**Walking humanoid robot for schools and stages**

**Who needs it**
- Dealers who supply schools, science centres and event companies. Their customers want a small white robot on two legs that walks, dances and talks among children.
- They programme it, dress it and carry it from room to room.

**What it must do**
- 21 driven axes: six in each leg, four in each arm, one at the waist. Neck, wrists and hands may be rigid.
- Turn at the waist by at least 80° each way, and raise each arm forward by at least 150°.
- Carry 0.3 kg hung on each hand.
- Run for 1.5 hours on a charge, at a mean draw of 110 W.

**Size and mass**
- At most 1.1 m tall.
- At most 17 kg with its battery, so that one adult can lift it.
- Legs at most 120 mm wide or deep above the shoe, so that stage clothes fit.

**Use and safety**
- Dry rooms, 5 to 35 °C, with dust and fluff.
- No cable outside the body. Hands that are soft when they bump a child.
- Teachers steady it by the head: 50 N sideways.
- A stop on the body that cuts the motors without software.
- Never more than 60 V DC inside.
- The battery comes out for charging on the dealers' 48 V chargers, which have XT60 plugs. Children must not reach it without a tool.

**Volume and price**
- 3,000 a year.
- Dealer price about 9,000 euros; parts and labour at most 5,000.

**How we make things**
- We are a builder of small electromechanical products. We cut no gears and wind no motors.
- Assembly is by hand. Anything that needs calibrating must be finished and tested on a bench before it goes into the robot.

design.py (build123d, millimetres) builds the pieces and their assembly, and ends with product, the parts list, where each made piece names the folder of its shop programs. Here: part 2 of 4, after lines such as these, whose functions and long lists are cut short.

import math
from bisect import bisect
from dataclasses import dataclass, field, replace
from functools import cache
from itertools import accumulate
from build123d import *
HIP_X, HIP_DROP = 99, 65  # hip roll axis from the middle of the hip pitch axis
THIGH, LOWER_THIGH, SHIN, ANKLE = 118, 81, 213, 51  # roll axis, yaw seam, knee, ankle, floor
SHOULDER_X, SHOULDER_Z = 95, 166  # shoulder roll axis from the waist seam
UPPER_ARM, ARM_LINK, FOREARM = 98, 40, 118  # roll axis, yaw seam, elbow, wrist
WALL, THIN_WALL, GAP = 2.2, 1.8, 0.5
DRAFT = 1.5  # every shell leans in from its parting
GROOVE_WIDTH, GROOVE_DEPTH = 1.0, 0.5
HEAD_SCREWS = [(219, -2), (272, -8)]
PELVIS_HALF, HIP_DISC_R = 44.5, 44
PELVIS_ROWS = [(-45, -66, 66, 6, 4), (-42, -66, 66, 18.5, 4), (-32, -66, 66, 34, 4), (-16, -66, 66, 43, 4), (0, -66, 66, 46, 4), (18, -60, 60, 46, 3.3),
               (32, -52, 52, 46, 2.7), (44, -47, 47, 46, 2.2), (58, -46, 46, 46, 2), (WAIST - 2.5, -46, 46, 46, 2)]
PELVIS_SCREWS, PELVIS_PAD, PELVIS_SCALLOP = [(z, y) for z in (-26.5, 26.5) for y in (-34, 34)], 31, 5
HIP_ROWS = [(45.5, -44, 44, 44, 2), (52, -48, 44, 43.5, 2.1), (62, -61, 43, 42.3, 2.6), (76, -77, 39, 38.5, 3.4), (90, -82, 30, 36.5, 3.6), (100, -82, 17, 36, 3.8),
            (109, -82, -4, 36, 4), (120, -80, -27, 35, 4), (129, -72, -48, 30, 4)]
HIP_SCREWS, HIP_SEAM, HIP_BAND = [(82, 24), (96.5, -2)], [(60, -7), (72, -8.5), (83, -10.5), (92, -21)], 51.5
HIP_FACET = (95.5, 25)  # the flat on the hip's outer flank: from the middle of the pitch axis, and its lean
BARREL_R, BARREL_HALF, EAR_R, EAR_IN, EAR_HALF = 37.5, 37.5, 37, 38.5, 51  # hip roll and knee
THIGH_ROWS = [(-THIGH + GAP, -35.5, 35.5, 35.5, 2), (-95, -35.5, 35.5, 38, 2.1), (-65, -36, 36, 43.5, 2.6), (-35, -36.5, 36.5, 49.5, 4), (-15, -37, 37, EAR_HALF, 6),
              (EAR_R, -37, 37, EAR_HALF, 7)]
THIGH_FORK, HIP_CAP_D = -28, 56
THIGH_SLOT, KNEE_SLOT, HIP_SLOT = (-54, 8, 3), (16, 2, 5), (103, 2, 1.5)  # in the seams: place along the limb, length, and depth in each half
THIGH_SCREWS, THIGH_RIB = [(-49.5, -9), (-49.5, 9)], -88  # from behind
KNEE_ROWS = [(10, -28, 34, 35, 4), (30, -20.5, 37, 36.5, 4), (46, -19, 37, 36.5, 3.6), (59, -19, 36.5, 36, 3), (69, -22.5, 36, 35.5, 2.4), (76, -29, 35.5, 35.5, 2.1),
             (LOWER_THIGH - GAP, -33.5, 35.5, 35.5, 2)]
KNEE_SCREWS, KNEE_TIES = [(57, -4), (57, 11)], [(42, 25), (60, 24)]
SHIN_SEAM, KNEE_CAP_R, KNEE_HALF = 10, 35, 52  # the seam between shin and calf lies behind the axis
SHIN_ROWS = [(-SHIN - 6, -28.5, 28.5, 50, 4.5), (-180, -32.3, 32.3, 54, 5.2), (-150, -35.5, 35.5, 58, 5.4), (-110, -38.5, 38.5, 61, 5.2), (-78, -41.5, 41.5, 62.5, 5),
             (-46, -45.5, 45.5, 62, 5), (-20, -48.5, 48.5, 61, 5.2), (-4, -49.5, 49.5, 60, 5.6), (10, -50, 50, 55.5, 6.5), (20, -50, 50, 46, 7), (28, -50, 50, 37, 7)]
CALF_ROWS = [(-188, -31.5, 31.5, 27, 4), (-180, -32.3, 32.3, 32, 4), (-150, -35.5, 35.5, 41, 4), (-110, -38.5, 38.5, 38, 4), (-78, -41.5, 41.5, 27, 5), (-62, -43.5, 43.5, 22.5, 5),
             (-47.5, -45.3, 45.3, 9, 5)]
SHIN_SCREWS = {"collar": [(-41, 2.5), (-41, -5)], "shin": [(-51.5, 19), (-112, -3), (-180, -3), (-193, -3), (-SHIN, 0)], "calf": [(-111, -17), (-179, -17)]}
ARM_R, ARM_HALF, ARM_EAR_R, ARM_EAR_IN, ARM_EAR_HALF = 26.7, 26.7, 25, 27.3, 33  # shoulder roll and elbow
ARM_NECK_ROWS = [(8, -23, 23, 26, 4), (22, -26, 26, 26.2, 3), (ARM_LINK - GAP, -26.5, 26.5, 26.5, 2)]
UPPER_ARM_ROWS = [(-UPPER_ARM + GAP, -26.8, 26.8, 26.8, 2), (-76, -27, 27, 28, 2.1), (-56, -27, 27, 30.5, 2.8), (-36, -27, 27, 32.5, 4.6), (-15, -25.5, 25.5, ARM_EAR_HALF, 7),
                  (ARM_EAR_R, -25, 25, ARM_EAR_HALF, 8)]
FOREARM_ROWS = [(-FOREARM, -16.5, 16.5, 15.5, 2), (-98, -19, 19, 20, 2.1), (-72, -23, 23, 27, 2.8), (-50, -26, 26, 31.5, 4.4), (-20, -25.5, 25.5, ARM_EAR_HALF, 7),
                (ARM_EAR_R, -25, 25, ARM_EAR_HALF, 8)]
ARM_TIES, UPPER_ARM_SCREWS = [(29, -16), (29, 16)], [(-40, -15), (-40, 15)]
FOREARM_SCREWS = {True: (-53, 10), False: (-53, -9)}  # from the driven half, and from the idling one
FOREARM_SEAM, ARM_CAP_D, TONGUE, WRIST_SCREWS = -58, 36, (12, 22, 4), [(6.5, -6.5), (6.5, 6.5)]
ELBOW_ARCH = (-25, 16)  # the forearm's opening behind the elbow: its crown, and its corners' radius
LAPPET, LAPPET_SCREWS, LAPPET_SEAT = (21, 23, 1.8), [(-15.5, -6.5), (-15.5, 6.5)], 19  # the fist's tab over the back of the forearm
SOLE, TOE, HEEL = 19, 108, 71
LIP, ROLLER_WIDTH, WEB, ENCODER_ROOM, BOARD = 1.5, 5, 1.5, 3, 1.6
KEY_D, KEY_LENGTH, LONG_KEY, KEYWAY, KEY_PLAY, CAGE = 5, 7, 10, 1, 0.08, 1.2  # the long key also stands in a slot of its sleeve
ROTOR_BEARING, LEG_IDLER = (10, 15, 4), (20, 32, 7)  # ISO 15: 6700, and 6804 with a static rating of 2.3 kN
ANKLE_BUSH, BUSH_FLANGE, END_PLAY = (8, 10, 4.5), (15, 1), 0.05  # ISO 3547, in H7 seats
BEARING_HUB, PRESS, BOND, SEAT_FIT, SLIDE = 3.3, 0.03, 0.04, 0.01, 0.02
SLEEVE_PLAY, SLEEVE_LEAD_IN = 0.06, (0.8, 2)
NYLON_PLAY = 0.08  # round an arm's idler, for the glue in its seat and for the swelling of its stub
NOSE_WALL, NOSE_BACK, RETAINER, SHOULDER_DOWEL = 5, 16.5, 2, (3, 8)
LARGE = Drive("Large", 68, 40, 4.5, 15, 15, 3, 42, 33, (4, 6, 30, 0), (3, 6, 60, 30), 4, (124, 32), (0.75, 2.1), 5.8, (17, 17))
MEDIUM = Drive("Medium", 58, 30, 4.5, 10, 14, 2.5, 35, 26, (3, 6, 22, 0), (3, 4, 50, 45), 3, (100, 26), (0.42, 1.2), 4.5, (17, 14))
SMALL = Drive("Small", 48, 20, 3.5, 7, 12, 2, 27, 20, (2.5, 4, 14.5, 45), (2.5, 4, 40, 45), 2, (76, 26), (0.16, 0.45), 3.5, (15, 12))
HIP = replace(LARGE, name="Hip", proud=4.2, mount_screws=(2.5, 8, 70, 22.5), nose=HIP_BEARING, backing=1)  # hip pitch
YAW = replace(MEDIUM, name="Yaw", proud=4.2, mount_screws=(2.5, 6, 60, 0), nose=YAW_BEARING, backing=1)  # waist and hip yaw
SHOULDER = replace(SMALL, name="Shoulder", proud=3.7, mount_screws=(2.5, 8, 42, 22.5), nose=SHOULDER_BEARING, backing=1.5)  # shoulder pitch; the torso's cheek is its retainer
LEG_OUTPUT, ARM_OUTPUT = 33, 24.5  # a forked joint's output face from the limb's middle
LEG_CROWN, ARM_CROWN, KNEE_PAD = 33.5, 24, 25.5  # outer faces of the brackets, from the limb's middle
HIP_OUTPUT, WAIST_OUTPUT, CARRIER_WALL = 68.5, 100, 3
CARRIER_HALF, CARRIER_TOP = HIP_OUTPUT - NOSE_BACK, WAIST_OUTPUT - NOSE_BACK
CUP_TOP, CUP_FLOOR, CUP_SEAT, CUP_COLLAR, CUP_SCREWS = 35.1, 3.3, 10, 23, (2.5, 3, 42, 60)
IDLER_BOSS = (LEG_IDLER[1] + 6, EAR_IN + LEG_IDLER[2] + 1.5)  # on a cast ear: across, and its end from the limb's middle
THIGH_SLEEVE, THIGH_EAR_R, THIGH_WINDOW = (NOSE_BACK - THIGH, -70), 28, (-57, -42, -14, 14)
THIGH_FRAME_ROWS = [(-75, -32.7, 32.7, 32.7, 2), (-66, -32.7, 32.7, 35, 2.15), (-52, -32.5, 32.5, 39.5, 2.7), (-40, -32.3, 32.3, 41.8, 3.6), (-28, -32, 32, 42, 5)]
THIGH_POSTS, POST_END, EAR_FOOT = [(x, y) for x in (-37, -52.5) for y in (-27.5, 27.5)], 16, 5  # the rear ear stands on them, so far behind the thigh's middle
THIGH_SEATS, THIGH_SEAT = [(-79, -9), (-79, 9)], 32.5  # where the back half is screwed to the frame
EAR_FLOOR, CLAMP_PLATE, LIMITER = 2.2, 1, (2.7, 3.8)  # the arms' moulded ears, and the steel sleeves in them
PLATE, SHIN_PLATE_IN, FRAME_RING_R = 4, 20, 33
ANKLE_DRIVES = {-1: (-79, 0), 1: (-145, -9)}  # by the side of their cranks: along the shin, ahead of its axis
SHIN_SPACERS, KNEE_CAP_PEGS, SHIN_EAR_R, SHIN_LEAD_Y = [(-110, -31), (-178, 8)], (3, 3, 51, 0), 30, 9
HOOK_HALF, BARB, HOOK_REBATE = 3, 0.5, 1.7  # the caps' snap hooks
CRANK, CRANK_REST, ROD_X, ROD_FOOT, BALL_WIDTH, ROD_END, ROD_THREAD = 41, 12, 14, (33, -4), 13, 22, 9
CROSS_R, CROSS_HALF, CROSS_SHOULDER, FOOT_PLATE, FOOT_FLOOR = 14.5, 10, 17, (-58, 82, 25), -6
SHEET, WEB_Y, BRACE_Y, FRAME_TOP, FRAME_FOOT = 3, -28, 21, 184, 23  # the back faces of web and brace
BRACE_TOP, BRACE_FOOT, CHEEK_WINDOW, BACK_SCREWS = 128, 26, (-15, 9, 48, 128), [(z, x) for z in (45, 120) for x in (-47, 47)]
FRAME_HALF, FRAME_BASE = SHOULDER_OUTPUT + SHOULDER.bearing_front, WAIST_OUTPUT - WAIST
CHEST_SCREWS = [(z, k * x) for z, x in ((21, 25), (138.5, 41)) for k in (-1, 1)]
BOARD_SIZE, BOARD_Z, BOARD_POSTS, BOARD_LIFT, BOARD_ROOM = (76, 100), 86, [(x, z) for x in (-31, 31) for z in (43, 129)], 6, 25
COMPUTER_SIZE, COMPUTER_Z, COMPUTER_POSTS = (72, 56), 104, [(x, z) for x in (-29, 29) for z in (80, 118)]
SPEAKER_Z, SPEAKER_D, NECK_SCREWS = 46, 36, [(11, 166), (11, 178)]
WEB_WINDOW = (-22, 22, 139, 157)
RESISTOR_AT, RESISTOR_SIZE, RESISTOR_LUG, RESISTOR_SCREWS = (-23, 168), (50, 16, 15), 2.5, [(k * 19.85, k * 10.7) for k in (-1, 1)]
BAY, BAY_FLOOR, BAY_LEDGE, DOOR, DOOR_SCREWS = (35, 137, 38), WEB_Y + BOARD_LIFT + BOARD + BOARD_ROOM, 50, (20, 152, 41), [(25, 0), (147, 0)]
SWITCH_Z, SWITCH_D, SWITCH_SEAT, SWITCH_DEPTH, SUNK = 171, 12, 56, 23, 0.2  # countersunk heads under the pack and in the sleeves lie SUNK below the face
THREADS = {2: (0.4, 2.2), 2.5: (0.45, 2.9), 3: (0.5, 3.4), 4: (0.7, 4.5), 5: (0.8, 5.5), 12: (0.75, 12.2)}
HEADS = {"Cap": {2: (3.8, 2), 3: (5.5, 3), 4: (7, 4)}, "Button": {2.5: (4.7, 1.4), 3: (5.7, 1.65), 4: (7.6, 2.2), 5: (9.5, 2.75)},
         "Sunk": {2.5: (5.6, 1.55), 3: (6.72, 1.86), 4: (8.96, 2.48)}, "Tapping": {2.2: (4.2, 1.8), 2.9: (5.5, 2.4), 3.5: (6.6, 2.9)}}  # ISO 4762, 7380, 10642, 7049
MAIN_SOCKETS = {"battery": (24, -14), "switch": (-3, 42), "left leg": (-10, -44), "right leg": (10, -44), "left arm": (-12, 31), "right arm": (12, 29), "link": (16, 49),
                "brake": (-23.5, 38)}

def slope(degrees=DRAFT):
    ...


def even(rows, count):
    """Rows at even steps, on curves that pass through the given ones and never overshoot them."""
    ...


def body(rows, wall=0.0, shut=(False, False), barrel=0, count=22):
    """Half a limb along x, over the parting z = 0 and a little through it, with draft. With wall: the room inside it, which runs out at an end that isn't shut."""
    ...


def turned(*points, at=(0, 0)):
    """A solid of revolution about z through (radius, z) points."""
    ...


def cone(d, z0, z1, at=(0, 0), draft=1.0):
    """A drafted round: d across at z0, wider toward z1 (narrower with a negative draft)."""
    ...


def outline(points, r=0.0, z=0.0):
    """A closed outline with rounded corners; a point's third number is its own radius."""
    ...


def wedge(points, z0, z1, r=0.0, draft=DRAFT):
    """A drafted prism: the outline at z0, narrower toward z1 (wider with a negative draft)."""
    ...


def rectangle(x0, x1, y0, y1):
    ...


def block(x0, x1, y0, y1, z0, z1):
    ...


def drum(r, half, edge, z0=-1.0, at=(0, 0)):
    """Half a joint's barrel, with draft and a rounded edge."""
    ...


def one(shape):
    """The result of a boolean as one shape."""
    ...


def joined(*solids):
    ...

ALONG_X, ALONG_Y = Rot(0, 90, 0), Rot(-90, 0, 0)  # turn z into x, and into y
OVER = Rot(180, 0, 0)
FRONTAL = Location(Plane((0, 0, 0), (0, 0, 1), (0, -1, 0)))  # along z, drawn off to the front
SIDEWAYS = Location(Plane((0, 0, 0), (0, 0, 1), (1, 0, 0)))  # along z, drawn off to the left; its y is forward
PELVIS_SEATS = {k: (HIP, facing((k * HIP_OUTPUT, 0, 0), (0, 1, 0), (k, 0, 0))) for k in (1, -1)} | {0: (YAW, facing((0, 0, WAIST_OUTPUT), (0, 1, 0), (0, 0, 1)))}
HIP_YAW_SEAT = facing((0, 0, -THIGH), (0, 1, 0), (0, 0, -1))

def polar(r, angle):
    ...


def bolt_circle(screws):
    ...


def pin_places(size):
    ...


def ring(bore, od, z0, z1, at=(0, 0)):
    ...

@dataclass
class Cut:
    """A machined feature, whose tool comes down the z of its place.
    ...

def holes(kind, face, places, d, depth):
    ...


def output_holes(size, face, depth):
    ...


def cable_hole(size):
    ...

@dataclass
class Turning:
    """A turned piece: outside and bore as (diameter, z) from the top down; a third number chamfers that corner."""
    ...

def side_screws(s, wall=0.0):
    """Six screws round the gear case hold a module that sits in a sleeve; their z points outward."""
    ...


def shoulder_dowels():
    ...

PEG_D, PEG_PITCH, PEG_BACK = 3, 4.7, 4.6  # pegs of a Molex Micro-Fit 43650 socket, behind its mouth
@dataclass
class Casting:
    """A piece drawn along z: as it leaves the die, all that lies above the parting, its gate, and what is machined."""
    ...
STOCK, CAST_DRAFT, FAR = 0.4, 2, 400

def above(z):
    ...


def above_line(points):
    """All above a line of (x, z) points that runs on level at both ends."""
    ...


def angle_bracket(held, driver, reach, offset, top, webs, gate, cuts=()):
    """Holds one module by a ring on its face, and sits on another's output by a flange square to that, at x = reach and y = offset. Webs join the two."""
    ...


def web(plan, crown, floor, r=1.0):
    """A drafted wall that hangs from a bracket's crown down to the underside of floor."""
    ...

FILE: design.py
@cache
def hip_bracket():
    """A deck under the cover's curve, and two walls from the flange down to the module's rim."""
    reach, turn = HIP_X - HIP_OUTPUT, Rot(0, 0, -90)  # lines run up from the module
    top = turn * above_line([(35, LEG_CROWN), (60, LEG_CROWN - 1.5), (87, LEG_CROWN - 13)])
    deck = web([(reach - 0.05, -23), (reach - 3, -14), (-15, -27), (-11.5, -33.5), (reach - 17, -HIP_DROP + 5), (reach - 8, -HIP_DROP - 19), (reach - 1, -HIP_DROP - 19)], LEG_CROWN,
               turn * above_line([(36, LEG_CROWN - 6), (59, LEG_CROWN - 5.5), (86, LEG_CROWN - 17)]), 2)
    walls = [web([(reach - 6, -16), (reach - 2, -16), (reach - 0.1, -23), (reach - 0.6, -50), (reach - 4.5, -50)], LEG_CROWN, turn * above_line([(12, 18), (44, -8)])),
             web([(-5, -32), (-6, -36.1), (reach - 3, -48), (reach - 3, -44.2)], LEG_CROWN, above_line([(-5, 23), (24, 4.5)]))]
    land = block(-LARGE.od / 2 - 0.3, 1 - LARGE.od / 2, -5, 5, LEG_CROWN - 4.5, LEG_CROWN)  # for the gate
    return angle_bracket(LARGE, LARGE, reach, -HIP_DROP, top, [deck, *walls, land], ((-1, 0), LEG_CROWN))


@cache
def knee_bracket():
    """A channel from the hip yaw output down to the knee module."""
    end = LOWER_THIGH - 1
    top = above_line([(33, LEG_CROWN), (36, LEG_CROWN - 2.5), (47, KNEE_PAD)])
    deck = web([(22, -8.6), (48, -9.2), (66, -11), (76, -14.6), (end, -14.6), (end, 15), (66, 19.3), (40, 19.3), (22, 24)], LEG_CROWN, above_line([(34, KNEE_PAD - 2), (44, KNEE_PAD - 5)]), 2)
    walls = [web([(26, 13), (46, 14.6), (end, 14.6), (end, 17), (68, 19), (26, 19)], LEG_CROWN, above_line([(30, 16), (52, 8), (75, -1)])),
             web([(28, -8.5), (56, -9.8), (end, -14), (end, -8.4), (56, -5.8), (46, -2.5), (28, -2.5)], LEG_CROWN, above_line([(30, 14), (45, 13)]))]
    return angle_bracket(LARGE, MEDIUM, LOWER_THIGH, 0, top, [deck, *walls], ((1, 0), KNEE_PAD), holes("tap", Pos(0, 0, KNEE_PAD), KNEE_SCREWS, 3, 6.5))


@cache
def arm_bracket():
    low = ARM_CROWN - 3
    top = above_line([(21.4, ARM_CROWN), (22.4, ARM_CROWN - 0.55), (25.2, ARM_CROWN - 0.6), (29, low)])
    neck = web([(15, -13), (25, -10.5), (ARM_LINK - 1, -10), (ARM_LINK - 1, 10), (25, 10.5), (15, 13)], ARM_CROWN, above_line([(24, low - 1.5), (28, low - 3.4)]), 2)
    ribs = [web(rectangle(20, ARM_LINK - 1, 6.6 * k, 9.8 * k), ARM_CROWN, above_line([(24, 15), (35, 8.2)])) for k in (-1, 1)]
    return angle_bracket(SMALL, SMALL, ARM_LINK, 0, top, [neck, *ribs], ((1, 0), low))


def make_left_hip_bracket():
    return hip_bracket().part()


def make_right_hip_bracket():
    return hip_bracket().mirrored(Plane.XZ).part()


def make_knee_bracket():
    return knee_bracket().part()


def make_arm_bracket():
    return arm_bracket().part()


def sleeve_holes(size, seat):
    return [Cut("sink", seat * at, 4, CARRIER_WALL + 1) for at in side_screws(size, CARRIER_WALL - SUNK)]


def key_slot(size, seat):
    """Open to the sleeve's mouth: with the module's long key pin in it and its nose on the sleeve's end, the six screw holes meet."""
    half = KEY_D / 2 + KEY_PLAY
    return seat * Rot(0, -90, 0) * wedge(rectangle(size.key_z - half - 1, 3 - NOSE_BACK, -half, half), size.od / 2 - 1.5, size.od / 2 + CARRIER_WALL + 1, 1.5, -1)


def sleeve_mouth(size, end, way=1):
    """Two points of a sleeve's core, which cast a lead-in to its bore."""
    wide, deep = SLEEVE_LEAD_IN
    return [(size.od / 2 - 0.3, end - way * deep), (size.od / 2 + wide, end)]


@cache
def pelvis_carrier():
    """A tee of three sleeves; x is up, y across, z to the front."""
    big, small = LARGE.od / 2 + CARRIER_WALL, MEDIUM.od / 2 + CARRIER_WALL
    hip_floor, waist_floor = HIP_OUTPUT + HIP.end - 2.4, WAIST_OUTPUT + YAW.end - 2.4
    sleeves = [ALONG_Y * ring(0, 2 * big, -CARRIER_HALF, CARRIER_HALF), ALONG_X * ring(0, 2 * small, 0, CARRIER_TOP)]
    posts = [turned((0, -PELVIS_PAD), (3.6, -PELVIS_PAD), (4.4, 0), (3.6, PELVIS_PAD), (0, PELVIS_PAD), at=p) for p in PELVIS_SCREWS]
    side = turned((0, 0), (LARGE.od / 2 - 1.1, 0), *sleeve_mouth(HIP, CARRIER_HALF), (big + 6, CARRIER_HALF), (big + 8, 130), (0, 130))
    upper = ALONG_X * turned((0, 0), (MEDIUM.od / 2 - 1.6, 0), *sleeve_mouth(YAW, CARRIER_TOP), (small + 6, CARRIER_TOP), (small + 8, 160), (0, 160))
    slides = {"+Y": ALONG_Y * side, "-Y": Rot(90, 0, 0) * side}
    windows = [wedge(rectangle(-14, 60, -12, 12), 0, k * 50, 6, -CAST_DRAFT) for k in (-1, 1)]
    windows += [key_slot(size, FRONTAL.inverse() * seat) for size, seat in PELVIS_SEATS.values()]
    raw = one(joined(*sleeves, *posts).cut(*slides.values()).cut(upper).cut(*windows))
    cuts = [Cut("bore", Pos(CARRIER_TOP, 0, 0) * ALONG_X, MEDIUM.od, CARRIER_TOP - waist_floor, cored=MEDIUM.od - 3)]
    for k in (-1, 1):
        cuts += [Cut("bore", Pos(0, k * CARRIER_HALF, 0) * Rot(-90 * k, 0, 0), LARGE.od, CARRIER_HALF - hip_floor, cored=LARGE.od - 3),
                 *holes("tap", Rot(90 - 90 * k, 0, 0) * Pos(0, 0, PELVIS_PAD), PELVIS_SCREWS, 3, 5)]
    for size, seat in PELVIS_SEATS.values():
        cuts += sleeve_holes(size, FRONTAL.inverse() * seat)
    return Casting(raw, above(0), cuts, ((-1, 0), 0), {"+X": one(upper.cut(*slides.values())), **slides})


def make_pelvis_carrier():
    return pelvis_carrier().part()


@cache
def thigh_frame():
    """An ear on the hip roll output, a sleeve round the yaw module, and a hood that joins them, with four posts for the rear ear; x is up, z to the front."""
    (low, high), r, ear, seat = THIGH_SLEEVE, YAW.od / 2, EAR_IN + PLATE, FRONTAL.inverse() * HIP_YAW_SEAT
    top = above_line([(THIGH_FORK - 3.5, 0), (THIGH_FORK - 2, EAR_IN)])
    beyond = Plane((high, 0, 0), (0, 1, 0), (1, 0, -slope())) * block(-60, 60, -60, 60, 0, 120)  # the sleeve's drafted end
    core = ALONG_X * joined(turned((0, high + 2), (r - 0.9, high + 2), *sleeve_mouth(YAW, low, -1), (0, low)), wedge(rectangle(-r - 9, r + 9, -r - 9, r + 9), low, low - 70, draft=-CAST_DRAFT))
    slide = one(core.cut(beyond))
    sleeve = one((ALONG_X * ring(0, 2 * (r + CARRIER_WALL), low, high + 2)).cut(beyond))
    vault = one(body(THIGH_FRAME_ROWS, CARRIER_WALL, count=12) & beyond)
    hood, mid_wall = one(body(THIGH_FRAME_ROWS, count=12).cut(vault) & top), body(THIGH_FRAME_ROWS, CARRIER_WALL / 2, count=12)
    posts = [one(cone(8, -POST_END - STOCK, ear, at, 1).cut(above(3).cut(mid_wall))) for at in THIGH_POSTS]
    webs = [wedge(rectangle(high - 1.5, THIGH_POSTS[0][0], k * (r + 0.75), k * (r + CARRIER_WALL + 0.3)), 0, 5 - POST_END, draft=1) for k in (-1, 1)]  # from the posts down to the sleeve
    plate = wedge([(THIGH_EAR_R, -THIGH_EAR_R, THIGH_EAR_R - 0.1), (THIGH_EAR_R, THIGH_EAR_R, THIGH_EAR_R - 0.1), (-22, THIGH_EAR_R, 20), (-35, 23, 8), (-46, 10, 3),
                   (-46, -10, 3), (-35, -23, 8), (-22, -THIGH_EAR_R, 20)], EAR_IN, ear, draft=8)
    seats = [cone(12.6, -THIGH_SEAT - 2, -20, at, 3) for at in THIGH_SEATS]
    pocket, window = cone(cup_bore(LARGE), LEG_OUTPUT + PLATE + GAP, ear + 1, draft=7), wedge(rectangle(*THIGH_WINDOW), 25, ear + 1, 6, -CAST_DRAFT)
    land = block(THIGH_EAR_R - 2, THIGH_EAR_R + 0.6, -4, 4, EAR_IN, EAR_IN + 2.5)  # for the gate
    raw = one(joined(sleeve, hood, plate, land, cone(LARGE.shoulder, LEG_OUTPUT - STOCK, EAR_IN + 1, draft=5), *seats, *posts, *webs).cut(slide, pocket, window, key_slot(YAW, seat)))
    output, backs = Pos(0, 0, LEG_OUTPUT) * OVER, [Pos(*at, -THIGH_SEAT) * OVER for at in THIGH_SEATS]
    cuts = [Cut("face", output, LARGE.shoulder + 3, 2), *output_holes(LARGE, output, PLATE + 1), *[c for at in backs for c in (Cut("face", at, 9.2, 3), Cut("tap", at, 3, 6.5))],
            Cut("bore", Pos(low, 0, 0) * Rot(0, -90, 0), YAW.od, 2 - YAW.end - NOSE_BACK, cored=YAW.od - 2), *sleeve_holes(YAW, seat)]
    cuts += [Cut(kind, Pos(*at, -POST_END) * OVER, *size) for at in THIGH_POSTS for kind, *size in (("face", 9.2, 1), ("tap", 4, 12))]
    return Casting(raw, joined(one(top.cut(vault)), pocket), cuts, ((1, 0), EAR_IN), {"-X": slide})


def make_thigh_frame():
    return thigh_frame().part()


def idler_seat():
    """A boss on a cast ear, its cored hole, and the N7 seat of the idler's outer ring."""
    (_, od, width), (across, end) = LEG_IDLER, IDLER_BOSS
    floor = EAR_IN + width - STOCK
    core = turned((0, EAR_IN - 0.5), (od / 2 + 1.1, EAR_IN - 0.5), (od / 2 - STOCK, EAR_IN + 1), (od / 2 - 0.7, floor), (od / 2 - 2, floor), (od / 2 - 2.1, end), (0, end))
    return cone(across, end, EAR_IN + 1, draft=3), core, Cut("bore", Pos(0, 0, EAR_IN) * OVER, od - 2 * SEAT_FIT, width, cored=od - 4)


@cache
def thigh_ear():
    """Carries the hip roll idler; x is up, z to the back. It finds its place on the idler's stub, and is then bolted to the frame's posts."""
    (upper, _), (lower, y) = THIGH_POSTS[0], THIGH_POSTS[-1]
    ear, sole, wall, start, end = EAR_IN + PLATE, POST_END - STOCK, y - 4, lower - 4.5, upper + 4.2
    top, (boss, core, seat) = above_line([(end, sole), (end + 0.5, EAR_IN)]), idler_seat()
    r = IDLER_BOSS[0] / 2 + 1.5
    plate = wedge([(r, -r, r - 0.5), (r, r, r - 0.5), (upper - 5.4, wall - 0.7), (upper - 5.4, 0.7 - wall)], EAR_IN, ear, draft=12)
    box = one(wedge(rectangle(start, end + 2, -wall, wall), sole, EAR_IN, draft=1).cut(above_line([(start - 1, POST_END + EAR_FOOT + 1), (upper - 6, EAR_IN + 1)])))
    feet = wedge(rectangle(start - 0.3, end + 5, -y - 4.2, y + 4.2), sole, POST_END + EAR_FOOT, 4, 8)
    gap = wall - CARRIER_WALL
    below = wedge(rectangle(upper - 2.4, 0, -gap, gap), sole - 1, EAR_IN, 2, 1)  # clears the hip's barrel
    beyond = wedge(rectangle(start - 9, upper - 5.8, 0.8 - gap, gap - 0.8), sole - 1, ear, 2, -1)  # lets the lead and the shell's ties pass
    land = block(r - 2, r + 0.6, -4, 4, EAR_IN, EAR_IN + 2.5)  # for the gate
    raw = one(joined(one(joined(box, feet).cut(below, beyond) & top), plate, boss, land).cut(core))
    under = Pos(0, 0, POST_END) * OVER
    soles = [Cut("slot", under * Pos((start + end) / 2, k * (y - 2)) * Rot(0, 0, 90), 16, 1, end - start + 3) for k in (-1, 1)]
    cuts = [seat, *soles, *holes("drill", under, THIGH_POSTS, THREADS[4][1], EAR_FOOT + 0.5)]
    return Casting(raw, one(top.cut(below, core)), cuts, ((1, 0), EAR_IN))


def make_thigh_ear():
    return thigh_ear().part()


def shin_flank(cover, x, ahead):
    """Half the width of a shin cover's outside at that place."""
    rows = even(CALF_ROWS if cover == "calf" else SHIN_ROWS, 400)
    k = bisect([r[0] for r in rows], x)
    _, _, half, high, n = [a + (b - a) * (x - rows[k - 1][0]) / (rows[k][0] - rows[k - 1][0]) for a, b in zip(rows[k - 1], rows[k])]
    rise = (abs(ahead + SHIN_SEAM) + 1) / (high + 1)
    return (half - slope() * high * rise) * (1 - rise ** n) ** (1 / n)


@cache
def shin_frame(side):
    """The left frame (1) sits on the knee's output, the right one on its idler. Each holds one ankle module by its face and lets the other pass."""
    inner, outer, ear = SHIN_PLATE_IN, SHIN_PLATE_IN + PLATE, EAR_IN + PLATE
    held, passed, (boss, core, seat) = ANKLE_DRIVES[side], ANKLE_DRIVES[-side], idler_seat()
    top, bottom = above_line([(-48.8, outer), (-47.6, ear - 4), (-43, ear)]), above_line([(-41.2, inner - STOCK), (-39, EAR_IN)])
    front = [(-43, 29), (-74, 38), (-94, 35), (-122, 17)] if side > 0 else [(-42, 22), (-68, 29.5), (-90, 29.5), (-116, 17)]  # the upper crank swings past the right one
    plan = [(0, -20), (0, 24), *front, (-150, 18), (-184, 14), (-SHIN, 9), (-SHIN, -9), (-196, -12), (-184, -23), (-150, -32), (-116, -37), (-103, -36),
            (-79, -30), (-60, -25), (-47, -15), (-30, -15)]
    rounds = [(2 * SHIN_EAR_R, (0, 0)), (2 * FRAME_RING_R + 0.8, held), (2 * FRAME_RING_R + 0.8, passed), (23, (-SHIN, 0))]
    top = joined(top, one(Plane((-43, 22.5, ear), z_dir=(-0.08, 0.24, 1)) * block(-60, 60, -60, 60, 0, 40) & wedge(rectangle(-52, -20, 18, 36), 36, 50, draft=-5)))  # a bevel under the knee collar
    plate = joined(wedge(plan, ear, 10, 0), *[cone(d, ear, 10, at, -DRAFT) for d, at in rounds]).cut(top) & bottom
    bosses = [cone(8.4, 0, inner + 1, at, 1.5) for at in SHIN_SPACERS] + [cone(20, CROSS_SHOULDER, inner + 1, (-SHIN, 0), 3)]
    bosses.append(cone(2 * FRAME_RING_R - 0.8, inner + 1, 3, passed, -1))  # a sleeve round the module that passes
    bosses.append(wedge(rectangle(-51.5, -45, 16.4, 21.6), EAR_IN, outer - 1, draft=-2))  # joins a cover's boss to the step
    bosses.append(block(27, 30.6, -4, 4, ear - 2.5, ear))  # land for the gate
    for cover, places in SHIN_SCREWS.items():
        for x, y in places:
            high, lean = shin_flank(cover, x, y) - WALL - 0.1, (shin_flank(cover, x + 1, y) - shin_flank(cover, x - 1, y)) / 2
            roll = (shin_flank(cover, x, y + 1) - shin_flank(cover, x, y - 1)) / 2
            bosses.append(one(cone(5.4, high + 1, (ear if cover == "collar" else outer) - 1, (x, y), 2).cut(Plane((x, y, high), z_dir=(-lean, -roll, 1)) * ring(0, 20, 0, 5))))
    if side > 0:
        bosses.append(cone(LARGE.hub + 3, LEG_OUTPUT - STOCK, EAR_IN + 1, draft=3))
        brace = joined(cone(2 * FRAME_RING_R, outer - 1, ear, passed, -2), wedge([(-60, -24.6), (-46.5, -14.6), (-46.5, 1), (-60, 1)], outer - 1, ear, draft=2))  # rises to the step
        bosses.append(one(brace.cut(cone(MEDIUM.od + 0.8, outer - 2, ear + 1, passed, 1), above_line([(-98, outer - 0.5), (-76, outer + 4), (-52, EAR_IN - 2)]),
                                    wedge(rectangle(-120, 0, 0, 50), 0, 50, draft=-2))))
    else:
        bosses += [boss, cone(9, 4, inner + 1, (-175, 6.5), 1.5)]  # the second joins a spacer to the sleeve
    windows = [cone(MEDIUM.od + 0.6, outer + 0.2, 2, passed, 2), cone(MEDIUM.spigot - 1.6, outer + 1, inner - 1, held, 3)]
    hub = cone(LARGE.hub - 1, LEG_OUTPUT + PLATE + GAP, ear + 1, draft=3) if side > 0 else core
    windows += [wedge(rectangle(-HOOK_HALF - 1, HOOK_HALF + 1, k * SHIN_EAR_R - 1.2, k * SHIN_EAR_R + 1.2), EAR_IN + HOOK_REBATE, EAR_IN - 1, draft=-5) for k in (-1, 1)]
    raw = one(joined(one(plate), *bosses).cut(*windows, hub))
    if side > 0:  # the lead is tied to a tongue, then dives under the collar through a window and a groove
        across = lambda x0, x1, half: rectangle(x0, x1, SHIN_LEAD_Y - half, SHIN_LEAD_Y + half)
        groove = wedge(across(-52, -37, 2.5), 33, ear + 1, draft=-4)
        pit = cone(5.4, ear + 1, outer + 1, (-45.6, -8.5), -2.5)  # cores the step's thick corner
        raw = joined(one(raw.cut(groove, pit, wedge(across(-38.5, -22.5, 4.5), ear + 1, EAR_IN - 1, 1, -3))), wedge(across(-29, -21, 1.5), ear, ear - 2.2, draft=5))
        top = joined(top, hub, groove, pit)
    else:
        top = one(top.cut(core))
    under = lambda at, z: Pos(*at, z) * OVER
    cuts = [Cut("face", under(held, inner), MEDIUM.od + 1, 2, cored=MEDIUM.spigot - 2), Cut("bore", under(held, inner), MEDIUM.spigot, PLATE + 0.5, cored=MEDIUM.spigot - 2),
            *holes("sink", Pos(*held, outer), bolt_circle(MEDIUM.mount_screws), 3, PLATE + 1),
            Cut("bore", under((-SHIN, 0), CROSS_SHOULDER), ANKLE_BUSH[1], ANKLE_BUSH[2] + 0.2),
            *holes("ream", under((0, 0), EAR_IN), bolt_circle(KNEE_CAP_PEGS), KNEE_CAP_PEGS[0], PLATE + 0.5),
            *[Cut("drill", under(at, 0), THREADS[4][1], outer + 0.5) if side > 0 else Cut("tap", under(at, 0), 4, 13) for at in SHIN_SPACERS],
            *[Cut("tap", Pos(x, y, shin_flank(cover, x, y) - WALL), 2.5, 6.2 if x == -SHIN else 5.2) for cover, places in SHIN_SCREWS.items() for x, y in places]]
    if side > 0:
        cuts += [Cut("face", under((0, 0), LEG_OUTPUT), LARGE.hub + 6, 2), *output_holes(LARGE, under((0, 0), LEG_OUTPUT), PLATE + 1)]
    else:
        cuts.append(seat)
    casting = Casting(raw, top, cuts, ((1, 0), ear))
    return casting if side > 0 else casting.mirrored(Plane.XY)


def make_shin_drive_frame():
    return shin_frame(1).part()


def make_shin_idler_frame():
    return shin_frame(-1).part()


@cache
def crank():
    """Lies on a medium output at z = 0; its pin boss reaches back past the shin frame."""
    boss = ROD_X + BALL_WIDTH / 2 - SHIN_PLATE_IN - MEDIUM.proud
    raw = joined(cone(31, PLATE, -STOCK, draft=-3), wedge([(0, -11), (CRANK, -4.4), (CRANK, 4.4), (0, 11)], PLATE, 0.3, 0, 3), cone(10.5, PLATE, boss, (CRANK, 0), -3))
    raw = joined(raw, block(-15.7, -14, -3, 3, 0.6, PLATE))  # land for the gate
    return Casting(raw, above(PLATE), [Cut("face", OVER, 34, 2), *output_holes(MEDIUM, OVER, PLATE + 0.5),
                                       Cut("tap", Pos(CRANK, 0, boss) * OVER, 5, PLATE - boss + 2)], ((-1, 0), PLATE))


def make_ankle_crank():
    return crank().part()


def foot_outline(more=0.0):
    heel, toe, half = FOOT_PLATE
    return rectangle(heel - more, toe + more, -half - more, half + more)


@cache
def foot_plate():
    """x is forward, z = 0 the top of the sole. Two posts take the roll pin, a third the rods."""
    axis, deck, gap = ANKLE - SOLE, FOOT_FLOOR + 3, CROSS_HALF + BUSH_FLANGE[1] + END_PLAY

    def post(x0, x1, half, top):
        gable = Solid.extrude(Plane.YZ.offset(x0 - 2) * outline([(-half - 3, deck - 1), (half + 3, deck - 1), (half - 0.5, top, half - 1), (0.5 - half, top, half - 1)]), (x1 - x0 + 4, 0, 0))
        return one(gable & wedge(rectangle(x0 - 0.8, x1 + 0.8, -20, 20), deck - 1, top + 1, draft=1))

    ahead, up = ROD_FOOT
    rod_post = Pos(ahead, 0, 0) * Rot(0, 0, 90) * post(BALL_WIDTH / 2 - ROD_X - 0.2, ROD_X - BALL_WIDTH / 2 + 0.2, 4.6, axis + up + 4.6)
    ribs = [wedge(rectangle(FOOT_PLATE[0] + 8, FOOT_PLATE[1] - 8, y - 2, y + 2), deck - 1, deck + 11, 1, 3) for y in (-5, 5)]
    raw = joined(wedge(foot_outline(), FOOT_FLOOR, deck, 18, 3), post(gap - 0.3, gap + 5.5, 8, axis + 8), post(-gap - 5.5, 0.3 - gap, 8, axis + 8), rod_post, *ribs)
    pocket = wedge(rectangle(ahead - 4, ahead + 4, -5, 5), FOOT_FLOOR - 1, axis + up - 7, 2.8, 4)
    cuts = [Cut("slot", Pos(0, 0, axis - 16), 2 * gap, 26, 30), Cut("ream", Pos(-gap - 6, 0, axis) * Rot(0, -90, 0), ANKLE_BUSH[0] - PRESS, 2 * gap + 13)]
    for k in (-1, 1):
        cuts.append(Cut("face", Pos(ahead, k * (ROD_X - BALL_WIDTH / 2), axis + up) * Rot(-90 * k, 0, 0), 22, 2))
    cuts.append(Cut("tap", cuts[-1].place, 5, 2 * ROD_X - BALL_WIDTH + 2))
    return Casting(one(raw.cut(pocket)), one(above(FOOT_FLOOR).cut(pocket)), cuts, ((0, 1), FOOT_FLOOR))


def make_foot_plate():
    return foot_plate().part()


def ankle_cross():
    """The pitch journals lie along z, the roll bushes along y."""
    (bore, od, width), shoulder = ANKLE_BUSH, CROSS_SHOULDER - BUSH_FLANGE[1] - END_PLAY
    half = [(bore - 0.01, CROSS_SHOULDER + width, 0.4), (bore - 0.01, shoulder), (13, shoulder), (13, 13.5), (2 * CROSS_R - 6, 10.5), (2 * CROSS_R, 7)]
    faces = [Pos(0, k * CROSS_HALF, 0) * Rot(-90 * k, 0, 0) for k in (-1, 1)]
    return Turning(half + [(c[0], -c[1], *c[2:]) for c in half[::-1]], [],
                   [Cut("ream", faces[0], od, CROSS_HALF + CROSS_R), *[Cut("face", f, 32, CROSS_R - CROSS_HALF + 0.5) for f in faces]])


def make_ankle_cross():
    cross = ankle_cross()
    return Casting(Turning(cross.outside, []).part(), None, cross.cuts).part()


def rod_length(side):
    """Between the ball centres."""
    (x, y), (reach, down) = ANKLE_DRIVES[side], polar(CRANK, CRANK_REST)
    return round(math.dist((x - down, y + reach), (ROD_FOOT[1] - SHIN, ROD_FOOT[0])))


def make_push_rod(side):
    with BuildPart() as rod:
        with Locations((0, 0, rod_length(side) / 2)):
            Cylinder(2.5, rod_length(side) - 2 * (ROD_END - ROD_THREAD))
        chamfer(rod.edges().filter_by(GeomType.CIRCLE), 0.5)
    return rod.part


# ================================================================ sheet metal
def bend_between(length):
    """A quarter bend about z from +x to +y, its inside radius one thickness."""
    return one(ring(2 * SHEET, 4 * SHEET, 0, length) & block(0, 9, 0, 9, -1, length + 1))


def pierced(face, rounds):
    return face.cut(*[Pos(x, y) * Face(Wire.make_circle(d / 2)) for x, y, d in rounds]).face()


def frame_faces():
    """The torso frame's flats: web (x, z), base (x, y) and one side (y, z), each up to its bend."""
    half, root, low, base = FRAME_HALF - SHEET, WEB_Y + SHEET, FRAME_BASE + 2 * SHEET, 33
    web = outline([(-base, low), (base, low), (base, FRAME_FOOT - 4), (half - 4, FRAME_FOOT), (half, FRAME_FOOT), (half, FRAME_TOP), (-half, FRAME_TOP), (-half, FRAME_FOOT),
                   (4 - half, FRAME_FOOT), (-base, FRAME_FOOT - 4)]).cut(outline(rectangle(*WEB_WINDOW), 6)).face()
    web = pierced(web, [(x, z, 4) for z, x in CHEST_SCREWS] + [(x, z, THREADS[3][1]) for x, z in NECK_SCREWS] + [(0, SPEAKER_Z, SPEAKER_D - 6)])
    foot = pierced(outline([(-base, root), (base, root), (base, BRACE_Y + 2, 5), (-base, BRACE_Y + 2, 5)]),
                   [(*p, THREADS[3][1]) for p in bolt_circle(MEDIUM.output_screws)] + [(*p, MEDIUM.pin + 0.2) for p in pin_places(MEDIUM)] + [(0, 0, cable_hole(MEDIUM))])
    r = SMALL.od / 2 + 0.5
    cheek = outline([(root, FRAME_FOOT), (BRACE_Y, FRAME_FOOT), (BRACE_Y, BRACE_TOP + 5, 15), (r, SHOULDER_Z - 15, 15), (r, SHOULDER_Z + r, 20),
                     (root + 10, SHOULDER_Z + r, 5), (root + 2, FRAME_TOP), (root, FRAME_TOP)])
    return web, foot, pierced(cheek.cut(outline(rectangle(*CHEEK_WINDOW), 10)).face(), [(0, SHOULDER_Z, SHOULDER.nose[1] - 5)])


def frame_cuts():
    cuts = [Cut("tap", Pos(x, WEB_Y, z) * ALONG_Y, 3, SHEET + 1.5) for x, z in BOARD_POSTS + COMPUTER_POSTS]
    cuts += [Cut("tap", Pos(RESISTOR_AT[0] + x, WEB_Y, RESISTOR_AT[1] + z) * ALONG_Y, 2.5, SHEET + 1.5) for x, z in RESISTOR_SCREWS]
    for k in (-1, 1):
        cheek = Pos(k * (FRAME_HALF + SHEET), 0, SHOULDER_Z) * Rot(0, 90 * k, 0)
        cuts += holes("sink", cheek, bolt_circle(SHOULDER.mount_screws), 2.5, SHEET + 1) + holes("ream", cheek, shoulder_dowels(), SHOULDER_DOWEL[0] + 0.05, SHEET + 1)
    return cuts

def make_torso_frame():
    web, foot, cheek = frame_faces()
    width = foot.bounding_box().size.X
    with BuildPart() as frame:
        extrude(Plane.XZ.offset(-WEB_Y) * web, SHEET, dir=(0, -1, 0))
        add(Plane((-width / 2, WEB_Y + SHEET, FRAME_BASE + 2 * SHEET), (0, -1, 0), (1, 0, 0)) * bend_between(width))
        extrude(Plane.XY.offset(FRAME_BASE) * foot, SHEET, dir=(0, 0, 1))
        for k in (-1, 1):
            add(Pos(k * (FRAME_HALF - SHEET), WEB_Y + SHEET, FRAME_FOOT) * Rot(0, 0, 225 + 45 * k) * bend_between(FRAME_TOP - FRAME_FOOT))
            extrude(Plane.YZ.offset(k * FRAME_HALF) * cheek, SHEET, dir=(k, 0, 0))
        add([cut.solid() for cut in frame_cuts()], mode=Mode.SUBTRACT)
    return frame.part


def brace_face():
    """A U round the battery bay, in (x, z); its two holes let a driver through to the chest's screws."""
    low, floor, inner = FRAME_BASE + SHEET, BAY[0] - WALL - 1, BAY[2] + WALL + 1
    side = [(BRACE_FOOT, low), (FRAME_HALF, FRAME_FOOT - 5, 4), (FRAME_HALF, BRACE_TOP), (inner, BRACE_TOP, 4), (inner, floor, 5)]
    return pierced(outline(side + [(-x, *rest) for x, *rest in side[::-1]]), [(x, z, 8) for z, x in CHEST_SCREWS if z < floor])


def brace_cuts():
    return [Cut("tap", Pos(x, BRACE_Y, z) * ALONG_Y, 3, SHEET + 1.5) for z, x in BACK_SCREWS]


def make_torso_brace():
    """Welded to the frame's foot and both its cheeks, it closes them to a box behind the waist axis."""
    with BuildPart() as brace:
        extrude(Plane.XZ.offset(-BRACE_Y) * brace_face(), SHEET, dir=(0, -1, 0))
        add([cut.solid() for cut in brace_cuts()], mode=Mode.SUBTRACT)
    return brace.part


def neck_faces():
    """The neck post's flats: blade (y, z) and foot (x, z)."""
    root, low, top = WEB_Y + 2 * SHEET, NECK_SCREWS[0][1] - 6, HEAD_SCREWS[1][0] + 7
    blade = outline([(root, low), (-10, low, 4), (14, 200, 10), (15, top, 6), (0, top, 6), (-10, 205, 10), (root + 2, FRAME_TOP), (root, FRAME_TOP)])
    foot = outline([(1.5 * SHEET, low), (19, low, 3), (19, FRAME_TOP, 3), (1.5 * SHEET, FRAME_TOP)])
    return pierced(blade, [(-ahead, z, THREADS[3][1]) for z, ahead in HEAD_SCREWS]), foot


def neck_cuts():
    return [Cut("tap", Pos(x, WEB_Y, z) * Rot(90, 0, 0), 3, SHEET + 1.5) for x, z in NECK_SCREWS]


def make_neck_post():
    blade, foot = neck_faces()
    box = foot.bounding_box()
    with BuildPart() as post:
        extrude(Plane.YZ.offset(-SHEET / 2) * blade, SHEET, dir=(1, 0, 0))
        add(Pos(1.5 * SHEET, WEB_Y + 2 * SHEET, box.min.Y) * Rot(0, 0, 180) * bend_between(box.size.Y))
        extrude(Plane.XZ.offset(-WEB_Y) * foot, SHEET, dir=(0, 1, 0))
        add([cut.solid() for cut in neck_cuts()], mode=Mode.SUBTRACT)
    return post.part


def make_main_board():
    with BuildPart() as board:
        with BuildSketch():
            RectangleRounded(*BOARD_SIZE, 3)
            with Locations(*[(x, z - BOARD_Z) for x, z in BOARD_POSTS]):
                Circle(1.6, mode=Mode.SUBTRACT)
            with Locations(MAIN_SOCKETS["left leg"], MAIN_SOCKETS["right leg"]), Locations((0, PEG_BACK)), GridLocations(PEG_PITCH, 0, 2, 1):
                Circle(PEG_D / 2, mode=Mode.SUBTRACT)
            with Locations(MAIN_SOCKETS["brake"]), Locations((0, -PEG_BACK)):
                Circle(PEG_D / 2, mode=Mode.SUBTRACT)
        extrude(amount=BOARD)
    return board.part


# ================================================================ moulded shells
TOP = 90  # above every shell's crown


@dataclass
class Shell:
    """A moulded half, open toward the parting z = 0."""
    outer: Solid
    room: list  # what the core takes out of it
    inside: list = field(default_factory=list)  # bosses and ribs that stand in the room
    cored: list = field(default_factory=list)  # holes in these, from the core's side
    outside: list = field(default_factory=list)  # recesses, windows and through holes, from the cavity's side
    beyond: list = field(default_factory=list)  # what reaches past the parting into the other half
    slides: dict = field(default_factory=dict)  # side holes, by the way their pins draw out
    mirrors: list = field(default_factory=list)
    gate: tuple = (0, 1)
    cuts: list = field(default_factory=list)  # bearing seats, machined after moulding

    def hollow(self):
        room = joined(*self.room)
        return joined(one(room.cut(*self.inside)) if self.inside else room, *self.cored)

    def part(self):
        with BuildPart() as piece:
            add(self.outer)
            add([self.hollow(), block(-FAR, FAR, -FAR, FAR, -FAR, 0)], mode=Mode.SUBTRACT)
            if self.beyond:
                add(self.beyond)
            if tools := self.outside + [pin for pins in self.slides.values() for pin in pins]:
                add(tools, mode=Mode.SUBTRACT)
            for cut in self.cuts:
                add(cut.solid(), mode=Mode.SUBTRACT)
            for plane in self.mirrors:
                mirror(about=plane, mode=Mode.REPLACE)
        return piece.part

    def mirrored(self, plane=Plane.XY):
        self.mirrors.append(plane)
        return self

    def screw_well(self, at, pad, kind, d, floor=2.0, spigot=False, pilot=False):
        """A screw's recess, whose floor bears on the next piece at z = pad; a spigot centres it in that piece's boss."""
        head, hole, seat = HEADS[kind][d][0] / 2 + 0.3, 0.41 * d if pilot else d / 2 + 0.2, pad + floor
        radius = lambda z: head + 1.4 + (z - pad) * slope(0.7)
        self.inside.append(turned((0, pad), (radius(pad), pad), (radius(TOP), TOP), (0, TOP), at=at))
        if pad < 0:
            self.beyond.append(turned((0, pad), (radius(pad), pad), (radius(0), 0), (0, 0), at=at))
        if spigot:
            (self.beyond if pad <= 0 else self.inside).append(cone(d + 2, pad + 0.5, pad - 0.9, at, -3))
        under = [(hole, seat - head + 0.3 + hole), (head, seat + 0.3)] if kind == "Sunk" else [(hole, seat), (head, seat)]
        self.outside.append(turned((0, pad - 1.2), (hole - 0.04, pad - 1.2), *under, (head + (TOP - seat) * slope(0.7), TOP), (0, TOP), at=at))

    def screw_boss(self, at, face, d, depth, spigot=False, draft=0.3):
        """A boss with a pilot hole for a tapping screw, its end at z = face."""
        self.inside.append(cone(2 * d + 1, face, TOP, at, 0.7))
        self.cored.append(cone(0.8 * d + 0.05, face - 1, face + depth, at, -draft))
        if spigot:
            self.cored.append(cone(d + 2.2, face - 0.5, face + 1.1, at, -3))

    def tie(self, at, meet, d, depth, screwed):
        """One half of a screwed joint between two halves; they meet that far inside the half with the boss."""
        if screwed:
            self.screw_well(at, -meet, "Tapping", d, spigot=True)
        else:
            self.screw_boss(at, meet, d, depth, spigot=True)

    def groove(self, line, under):
        """A seam line along (x, y) points, down to the body under it."""
        path = Edge.make_spline([Vector(*p, -2) for p in line])
        spots = [(path @ (k / 12), (path % (k / 12)).cross(Vector(0, 0, 1))) for k in range(13)]
        sections = []
        for z, half in ((0, GROOVE_WIDTH / 2 - 0.1), (60, GROOVE_WIDTH / 2 + 0.1)):
            left, right = ([p + across * half * k + Vector(0, 0, z) for p, across in spots] for k in (-1, 1))
            sections.append(Wire([Edge.make_spline(left), Edge.make_line(left[-1], right[-1]), Edge.make_spline(right[::-1]), Edge.make_line(right[0], left[0])]))
        self.outside.append(one(Solid.make_loft(sections, ruled=True).cut(under)))

    def notch(self, slot, y):
        """One half of a slot in the seam, at the edge near y."""
        x, length, depth = slot
        self.cored.append(wedge(rectangle(x - length / 2, x + length / 2, y - 12, y + 12), -1.3, depth, draft=3))

    def trunnion(self):
        """The stub on which an arm's idler slides; a ring of ribs, open to the neck and bored true, seats the cover on the module's housing."""
        (bore, _, width), half, ear = ROTOR_BEARING, ARM_HALF, ARM_EAR_IN
        self.outer = joined(self.outer, turned((0, half - 1), (bore / 2 + 0.9, half - 1), (bore / 2 + 0.8, ear + 0.3), (bore / 2 + 0.35, ear + 0.3), (bore / 2 + 0.3, ear + width - 0.9),
                                               (bore / 2 - 0.4, ear + width - 0.2), (0, ear + width - 0.2)))
        self.cored.append(cone(bore - 3.6, half - 4, ear + width - 2, draft=-2))
        self.cuts.append(Cut("spigot", Pos(0, 0, ear), bore - NYLON_PLAY, width))
        r, rim = SMALL.od / 2, HEADS["Cap"][2][1] - ARM_OUTPUT - SMALL.end
        rib = wedge(rectangle(r - 0.15, r + 12, -0.6, 0.6), -2, half + 8, draft=-0.6)
        self.inside += [Rot(0, 0, a) * rib for a in range(70, 291, 22)]
        self.cuts.append(Cut("bore", OVER, SMALL.od, rim + GAP, cored=SMALL.od - 2))

    def over_cup(self, at, screws):
        """Lets the idler cup's stub through, and is screwed to its floor."""
        self.outside.append(cone(CUP_COLLAR + 1, CUP_TOP - 1, TOP, at))
        for spot in screws:
            self.screw_well(spot, CUP_TOP, "Sunk", CUP_SCREWS[0], BARREL_HALF - SUNK - CUP_TOP)

    def cap_seat(self, d, half):
        """The flat under a round cap, with a rim that hides the cap's edge."""
        self.inside.append(cone(d + 2.4, half - 3.6, TOP, draft=2))
        self.outside.append(cone(d + 0.4, half - 2, TOP, draft=2))

    def capped_ear(self, size, half, cap, foot):
        """A cup that reaches in to z = foot, under whose rim the cap's hooks catch; the cable leaves it by a slot toward the limb."""
        bore, slot, rim = cup_bore(size), 2.2 if size is SMALL else 3.5, half - 2 - hook_length(size)
        floor = foot + EAR_FLOOR if size is SMALL else foot - 0.1
        self.cap_seat(cap, half)
        self.inside.append(cone(bore + 4, foot, TOP))
        self.outside.append(turned((0, foot - 1), (cable_hole(size) / 2, foot - 1), (cable_hole(size) / 2 + 0.05, floor), (bore / 2 - 0.2, floor), (bore / 2, half - 4), (bore / 2, half - 1), (0, half - 1)))
        self.cored.append(wedge(rectangle(-cap / 2 - 3, -2, -slot, slot), foot - 0.5, half - 3.4, draft=1))
        if size is SMALL:  # its floor lies on the output, with steel sleeves round the screws
            self.outside += [cone(LIMITER[1], foot - 1, floor + 1, p, 0) for p in bolt_circle(size.output_screws)]
            self.outside += [cone(size.pin + 0.05, foot - 1, floor + 1, p, 0.5) for p in pin_places(size)]
            window = wedge(rectangle(-HOOK_HALF - 0.5, HOOK_HALF + 0.5, bore / 2 - 2, bore / 2 + 3), foot - 0.5, rim, draft=1)
            self.cored += [window, window.mirror(Plane.XZ)]

    def blind_cap(self, half, cap):
        """A disc that matches the cap on the other ear."""
        self.outer = joined(self.outer, turned((0, half - 4), (cap / 2, half - 4), (cap / 2 - 0.1, half - 0.3), (cap / 2 - 0.9, half + 0.5), (0, half + 0.5)))

    def idling_ear(self):
        """The seat in which an arm's idler is bonded."""
        (_, od, width), half, ear = ROTOR_BEARING, ARM_EAR_HALF, ARM_EAR_IN
        self.blind_cap(half, ARM_CAP_D)
        self.inside.append(cone(od + 4.4, ear, TOP))
        self.cored.append(turned((0, ear - 1), (od / 2 + 0.4, ear - 1), (od / 2 + 0.3, ear), (od / 2 - 0.3, ear + 0.7), (od / 2 - 0.35, ear + width - 0.3),
                                 (od / 2 - 0.8, ear + width - 0.3), (od / 2 - 1, half - 1.4), (0, half - 1.4)))
        self.cuts.append(Cut("bore", Pos(0, 0, ear) * OVER, od + NYLON_PLAY, width, cored=od - 2))

    def cradle(self, size, output):
        """Holds a yaw module whose output lies at x = output: a lip that is screwed to its face, and two ribs round its housing."""
        axis = Pos(output, 0, 0) * Rot(0, -90, 0)
        for z in (size.key_z, size.back + 2):
            self.inside.append(one(wedge(rectangle(output - z - 0.8, output - z + 0.8, -50, 50), -3, 55, draft=-0.6).cut(axis * ring(0, size.od, -70, 0))))
        self.inside.append(one(wedge(rectangle(output - 2, output + size.proud - (size.od / 2 + 2.5) * slope(0.55), -50, 50), -3, 55, draft=-0.55).cut(axis * ring(0, size.spigot + 0.1, -8, 4))))
        d, top = size.mount_screws[0], -2 * GAP
        head, hole = HEADS["Sunk"][d][0] / 2, THREADS[d][1] / 2
        self.slides["-X"] = [axis * turned((0, size.front - 0.5), (hole, size.front - 0.5), (hole, top + hole - head), (head + 0.1, top + 0.1), (head + 0.1, 60), (0, 60), at=p)
                             for p in bolt_circle(size.mount_screws) if p[0] > 0]


def hook_length(size):
    return 5.1 if size is SMALL else EAR_HALF - 2 - EAR_IN - PLATE


def clamp_face():
    """Open toward the limb, for the cable."""
    d, _, circle, _ = SMALL.output_screws
    plate = pierced(Face(Wire.make_circle(circle / 2 + 3)), [(*p, THREADS[d][1]) for p in bolt_circle(SMALL.output_screws)] + [(0, 0, circle - 2.3 * d)])
    return plate.cut(outline(rectangle(-circle, 0, -2.6, 2.6))).face()


def make_clamp_plate():
    """Holds down the floor of an arm's ear; the screws' force goes through the steel sleeves under it."""
    with BuildPart() as plate:
        extrude(clamp_face(), CLAMP_PLATE, dir=(0, 0, 1))
    return plate.part


def cup_bore(size):
    return size.output_screws[2] + HEADS["Button"][size.output_screws[0]][0] + (4.8 if size is SMALL else 1.4)


def limb(rows, wall, **how):
    shut = how.pop("shut", (False, False))
    return Shell(body(rows, **how), [body(rows, wall, shut, **how)])


def pelvis_shell():
    shell = limb(PELVIS_ROWS, WALL, shut=(True, False), count=28)
    flats = lambda half, r: [Pos(0, k * half, 0) * Rot(-89 * k, 0, 0) * wedge([(-60, 60 * k), (r - 2, 60 * k), (r + 2, -60 * k), (-60, -60 * k)], 0, 40, draft=0) for k in (-1, 1)]
    shell.outer = one(shell.outer.cut(*flats(PELVIS_HALF, HIP_DISC_R + 3)))
    shell.room = [one(shell.room[0].cut(*flats(PELVIS_HALF - WALL, HIP_DISC_R + 3 + WALL))), ALONG_Y * ring(0, LARGE.od + 2 * CARRIER_WALL + 1.6, -60, 60)]
    for at in PELVIS_SCREWS:
        shell.screw_well(at, PELVIS_PAD, "Button", 3)
        for features, more in ((shell.inside, 2), (shell.outside, 0)):  # a scallop round each screw, open to the hip
            x, side, r = at[0], math.copysign(1, at[1]), PELVIS_SCALLOP + more
            features.append(wedge(rectangle(x - r, x + r, at[1] - side * r, side * 60), PELVIS_PAD + 3.8 - more, 60, r - 0.5, -5))
    shell.gate = (-1, 0)
    return shell


def barrel_cover(rows, at, r, half, edge, wall, shut, facet=None):
    neck = limb(rows, wall, shut=shut, count=16)
    if facet:
        beyond = lambda inset: Rot(0, 0, facet[1]) * Pos(facet[0] - inset, 0) * Rot(0, -DRAFT, 0) * block(0, 40, -150, 50, -10, TOP)
        neck.outer, neck.room = one(neck.outer.cut(beyond(0))), [one(neck.room[0].cut(beyond(wall)))]
    return Shell(joined(neck.outer, drum(r, half, edge, -0.8, at)), [*neck.room, drum(r - wall, half - wall, edge - wall, -1.8, at)])


def cover_mounts(size):
    """Two of a module's mounting screws also hold the cover over it."""
    places = bolt_circle(size.mount_screws)
    return [places[1], places[1 + len(places) // 2]]


def hip_cup_screws():
    """In the hip's covers; the roll module's incoming socket looks up the neck."""
    return [(HIP_X + x, y - HIP_DROP) for x, y in bolt_circle(CUP_SCREWS)]


def hip_cover(front, side=1):
    """One of two halves from the hip pitch disc round the hip roll module."""
    axis = (HIP_X, -HIP_DROP)
    shell = barrel_cover(HIP_ROWS, axis, BARREL_R, BARREL_HALF, 5, WALL, (False, True), HIP_FACET)
    for at in HIP_SCREWS:
        shell.tie(at, 12, 2.2, 12, front)
    under = body(HIP_ROWS, GROOVE_DEPTH, count=16)
    shell.groove([(HIP_BAND, -56), (HIP_BAND, 50)], under)
    shell.notch(HIP_SLOT, 7)
    shell.gate = (0, -1)
    if front:
        shell.outside.append(cone(LARGE.hub + 5.5, LEG_OUTPUT, TOP, axis))
        for x, y in cover_mounts(LARGE):
            shell.screw_well((axis[0] + x, axis[1] + y), LEG_CROWN, "Button", 3)
        shell.groove(HIP_SEAM, under)
    else:
        shell.over_cup(axis, hip_cup_screws())
        shell.mirrored()
    return shell if side > 0 else shell.mirrored(Plane.XZ)


def knee_cover(driven):
    shell = barrel_cover(KNEE_ROWS, (0, 0), BARREL_R, BARREL_HALF, 5, WALL, (True, False))
    for at in KNEE_TIES:
        shell.tie(at, 15, 2.9, 14, not driven)
    shell.notch(KNEE_SLOT, BARREL_R)
    shell.gate = (-1, 0)
    if driven:
        shell.outside.append(cone(LARGE.hub + 5.5, LEG_OUTPUT, TOP))
        for at in KNEE_SCREWS:
            shell.screw_well(at, KNEE_PAD, "Button", 3)
        return shell
    shell.over_cup((0, 0), bolt_circle(CUP_SCREWS))
    return shell.mirrored()


def arm_cover(driven):
    """The same two halves close the shoulder and the elbow."""
    shell = barrel_cover(ARM_NECK_ROWS, (0, 0), ARM_R, ARM_HALF, 3, THIN_WALL, (True, False))
    for at in ARM_TIES:
        shell.tie(at, 8, 2.2, 11, not driven)
    shell.gate = (-1, 0)
    if driven:
        shell.outside.append(cone(cup_bore(SMALL) + 5.5, ARM_OUTPUT - 1, TOP))
        for at in cover_mounts(SMALL):
            shell.screw_well(at, ARM_CROWN, "Sunk", 2.5, 2.3)
        return shell
    shell.trunnion()
    return shell.mirrored()


def fork(edge, height):
    """The gap between a fork's ears, down to the line edge."""
    return wedge([*edge, (60, edge[-1][1]), (60, edge[0][1])], -3, height)


def thigh_half(front):
    shell = limb(THIGH_ROWS, WALL, barrel=EAR_R, count=32)
    shell.room.append(fork([(THIGH_FORK - 1, -60), (THIGH_FORK - 1, 60)], EAR_IN))
    shell.inside.append(one(wedge(rectangle(THIGH_RIB - 0.7, THIGH_RIB + 0.7, -50, 50), -3, 55, draft=-0.6).cut(ALONG_X * ring(0, YAW.od + 2 * CARRIER_WALL + 0.1, -THIGH, 0))))
    shell.notch(THIGH_SLOT, -EAR_R)
    for at in THIGH_SCREWS:
        shell.tie(at, 22, 2.9, 22, not front)
    if front:
        shell.capped_ear(LARGE, EAR_HALF, HIP_CAP_D, EAR_IN + PLATE)
        return shell
    for at in THIGH_SEATS:  # these wells stand in pockets of the frame
        shell.screw_well(at, THIGH_SEAT, "Button", 3)
    shell.blind_cap(EAR_HALF, HIP_CAP_D)
    return shell.mirrored()


def arm_ear(shell, driven):
    if driven:
        shell.capped_ear(SMALL, ARM_EAR_HALF + 1, ARM_CAP_D, ARM_OUTPUT)
        return shell
    shell.idling_ear()
    return shell.mirrored()


def upper_arm_half(front):
    shell = limb(UPPER_ARM_ROWS, THIN_WALL, barrel=ARM_EAR_R, count=32)
    shell.room.append(fork([(-33, -50), (-33, 50)], ARM_EAR_IN))
    shell.cradle(SMALL, -UPPER_ARM)
    for at in UPPER_ARM_SCREWS:
        shell.tie(at, 16, 2.2, 12, not front)
    return arm_ear(shell, front)


def wrist_tongue(more=0.0):
    long, wide, thick = TONGUE
    return wedge(rectangle(-long - more, 1.2, -wide / 2 - more, wide / 2 + more), -0.9, thick + more, 1)


def forearm_half(driven):
    shell = limb(FOREARM_ROWS, THIN_WALL, shut=(True, False), barrel=ARM_EAR_R, count=32)
    shell.outer = joined(shell.outer, Pos(-FOREARM, 0, 0) * wrist_tongue())
    (crown, corner), clear = ELBOW_ARCH, ARM_R + 1.3
    arch = Plane.XZ * wedge([(crown - 1, -3), (crown, ARM_EAR_IN, corner), (0, ARM_EAR_IN), (0, -3)], 0, 40, draft=0)
    shell.room += [fork([(-8, -40), (-8, -6), (-31.5, -6), (-62, 38)], ARM_EAR_IN), arch, cone(2 * clear, ARM_EAR_IN, -3)]
    x, z = -FOREARM - LAPPET_SCREWS[1][0], LAPPET_SCREWS[1][1]
    shell.inside.append(wedge(rectangle(x - 2.2, x + 2.2, -30, -13), z - 2.5, 30, 0.5, -1))
    shell.slides["-Y"] = [Pos(x, 0, z) * ALONG_Y * cone(1.8, -12, -70, draft=0.3)]
    shell.cored += [cone(1.8, -2, TONGUE[2] + 1, (-FOREARM - x, y), -0.3) for x, y in WRIST_SCREWS]
    shell.groove([(FOREARM_SEAM, -40), (FOREARM_SEAM, 40)], body(FOREARM_ROWS, GROOVE_DEPTH, barrel=ARM_EAR_R, count=32))
    for side, at in FOREARM_SCREWS.items():
        shell.tie(at, 12, 2.2, 12, side == driven)
    return arm_ear(shell, driven)


def shin_screw_places(cover):
    """Where the heads lie in the shin's frame; their z points outward."""
    return [SIDEWAYS * Pos(x, y, k * (shin_flank(cover, x, y) - 0.35)) * Rot(90 - 90 * k, 0, 0) for k in (-1, 1) for x, y in SHIN_SCREWS[cover]]
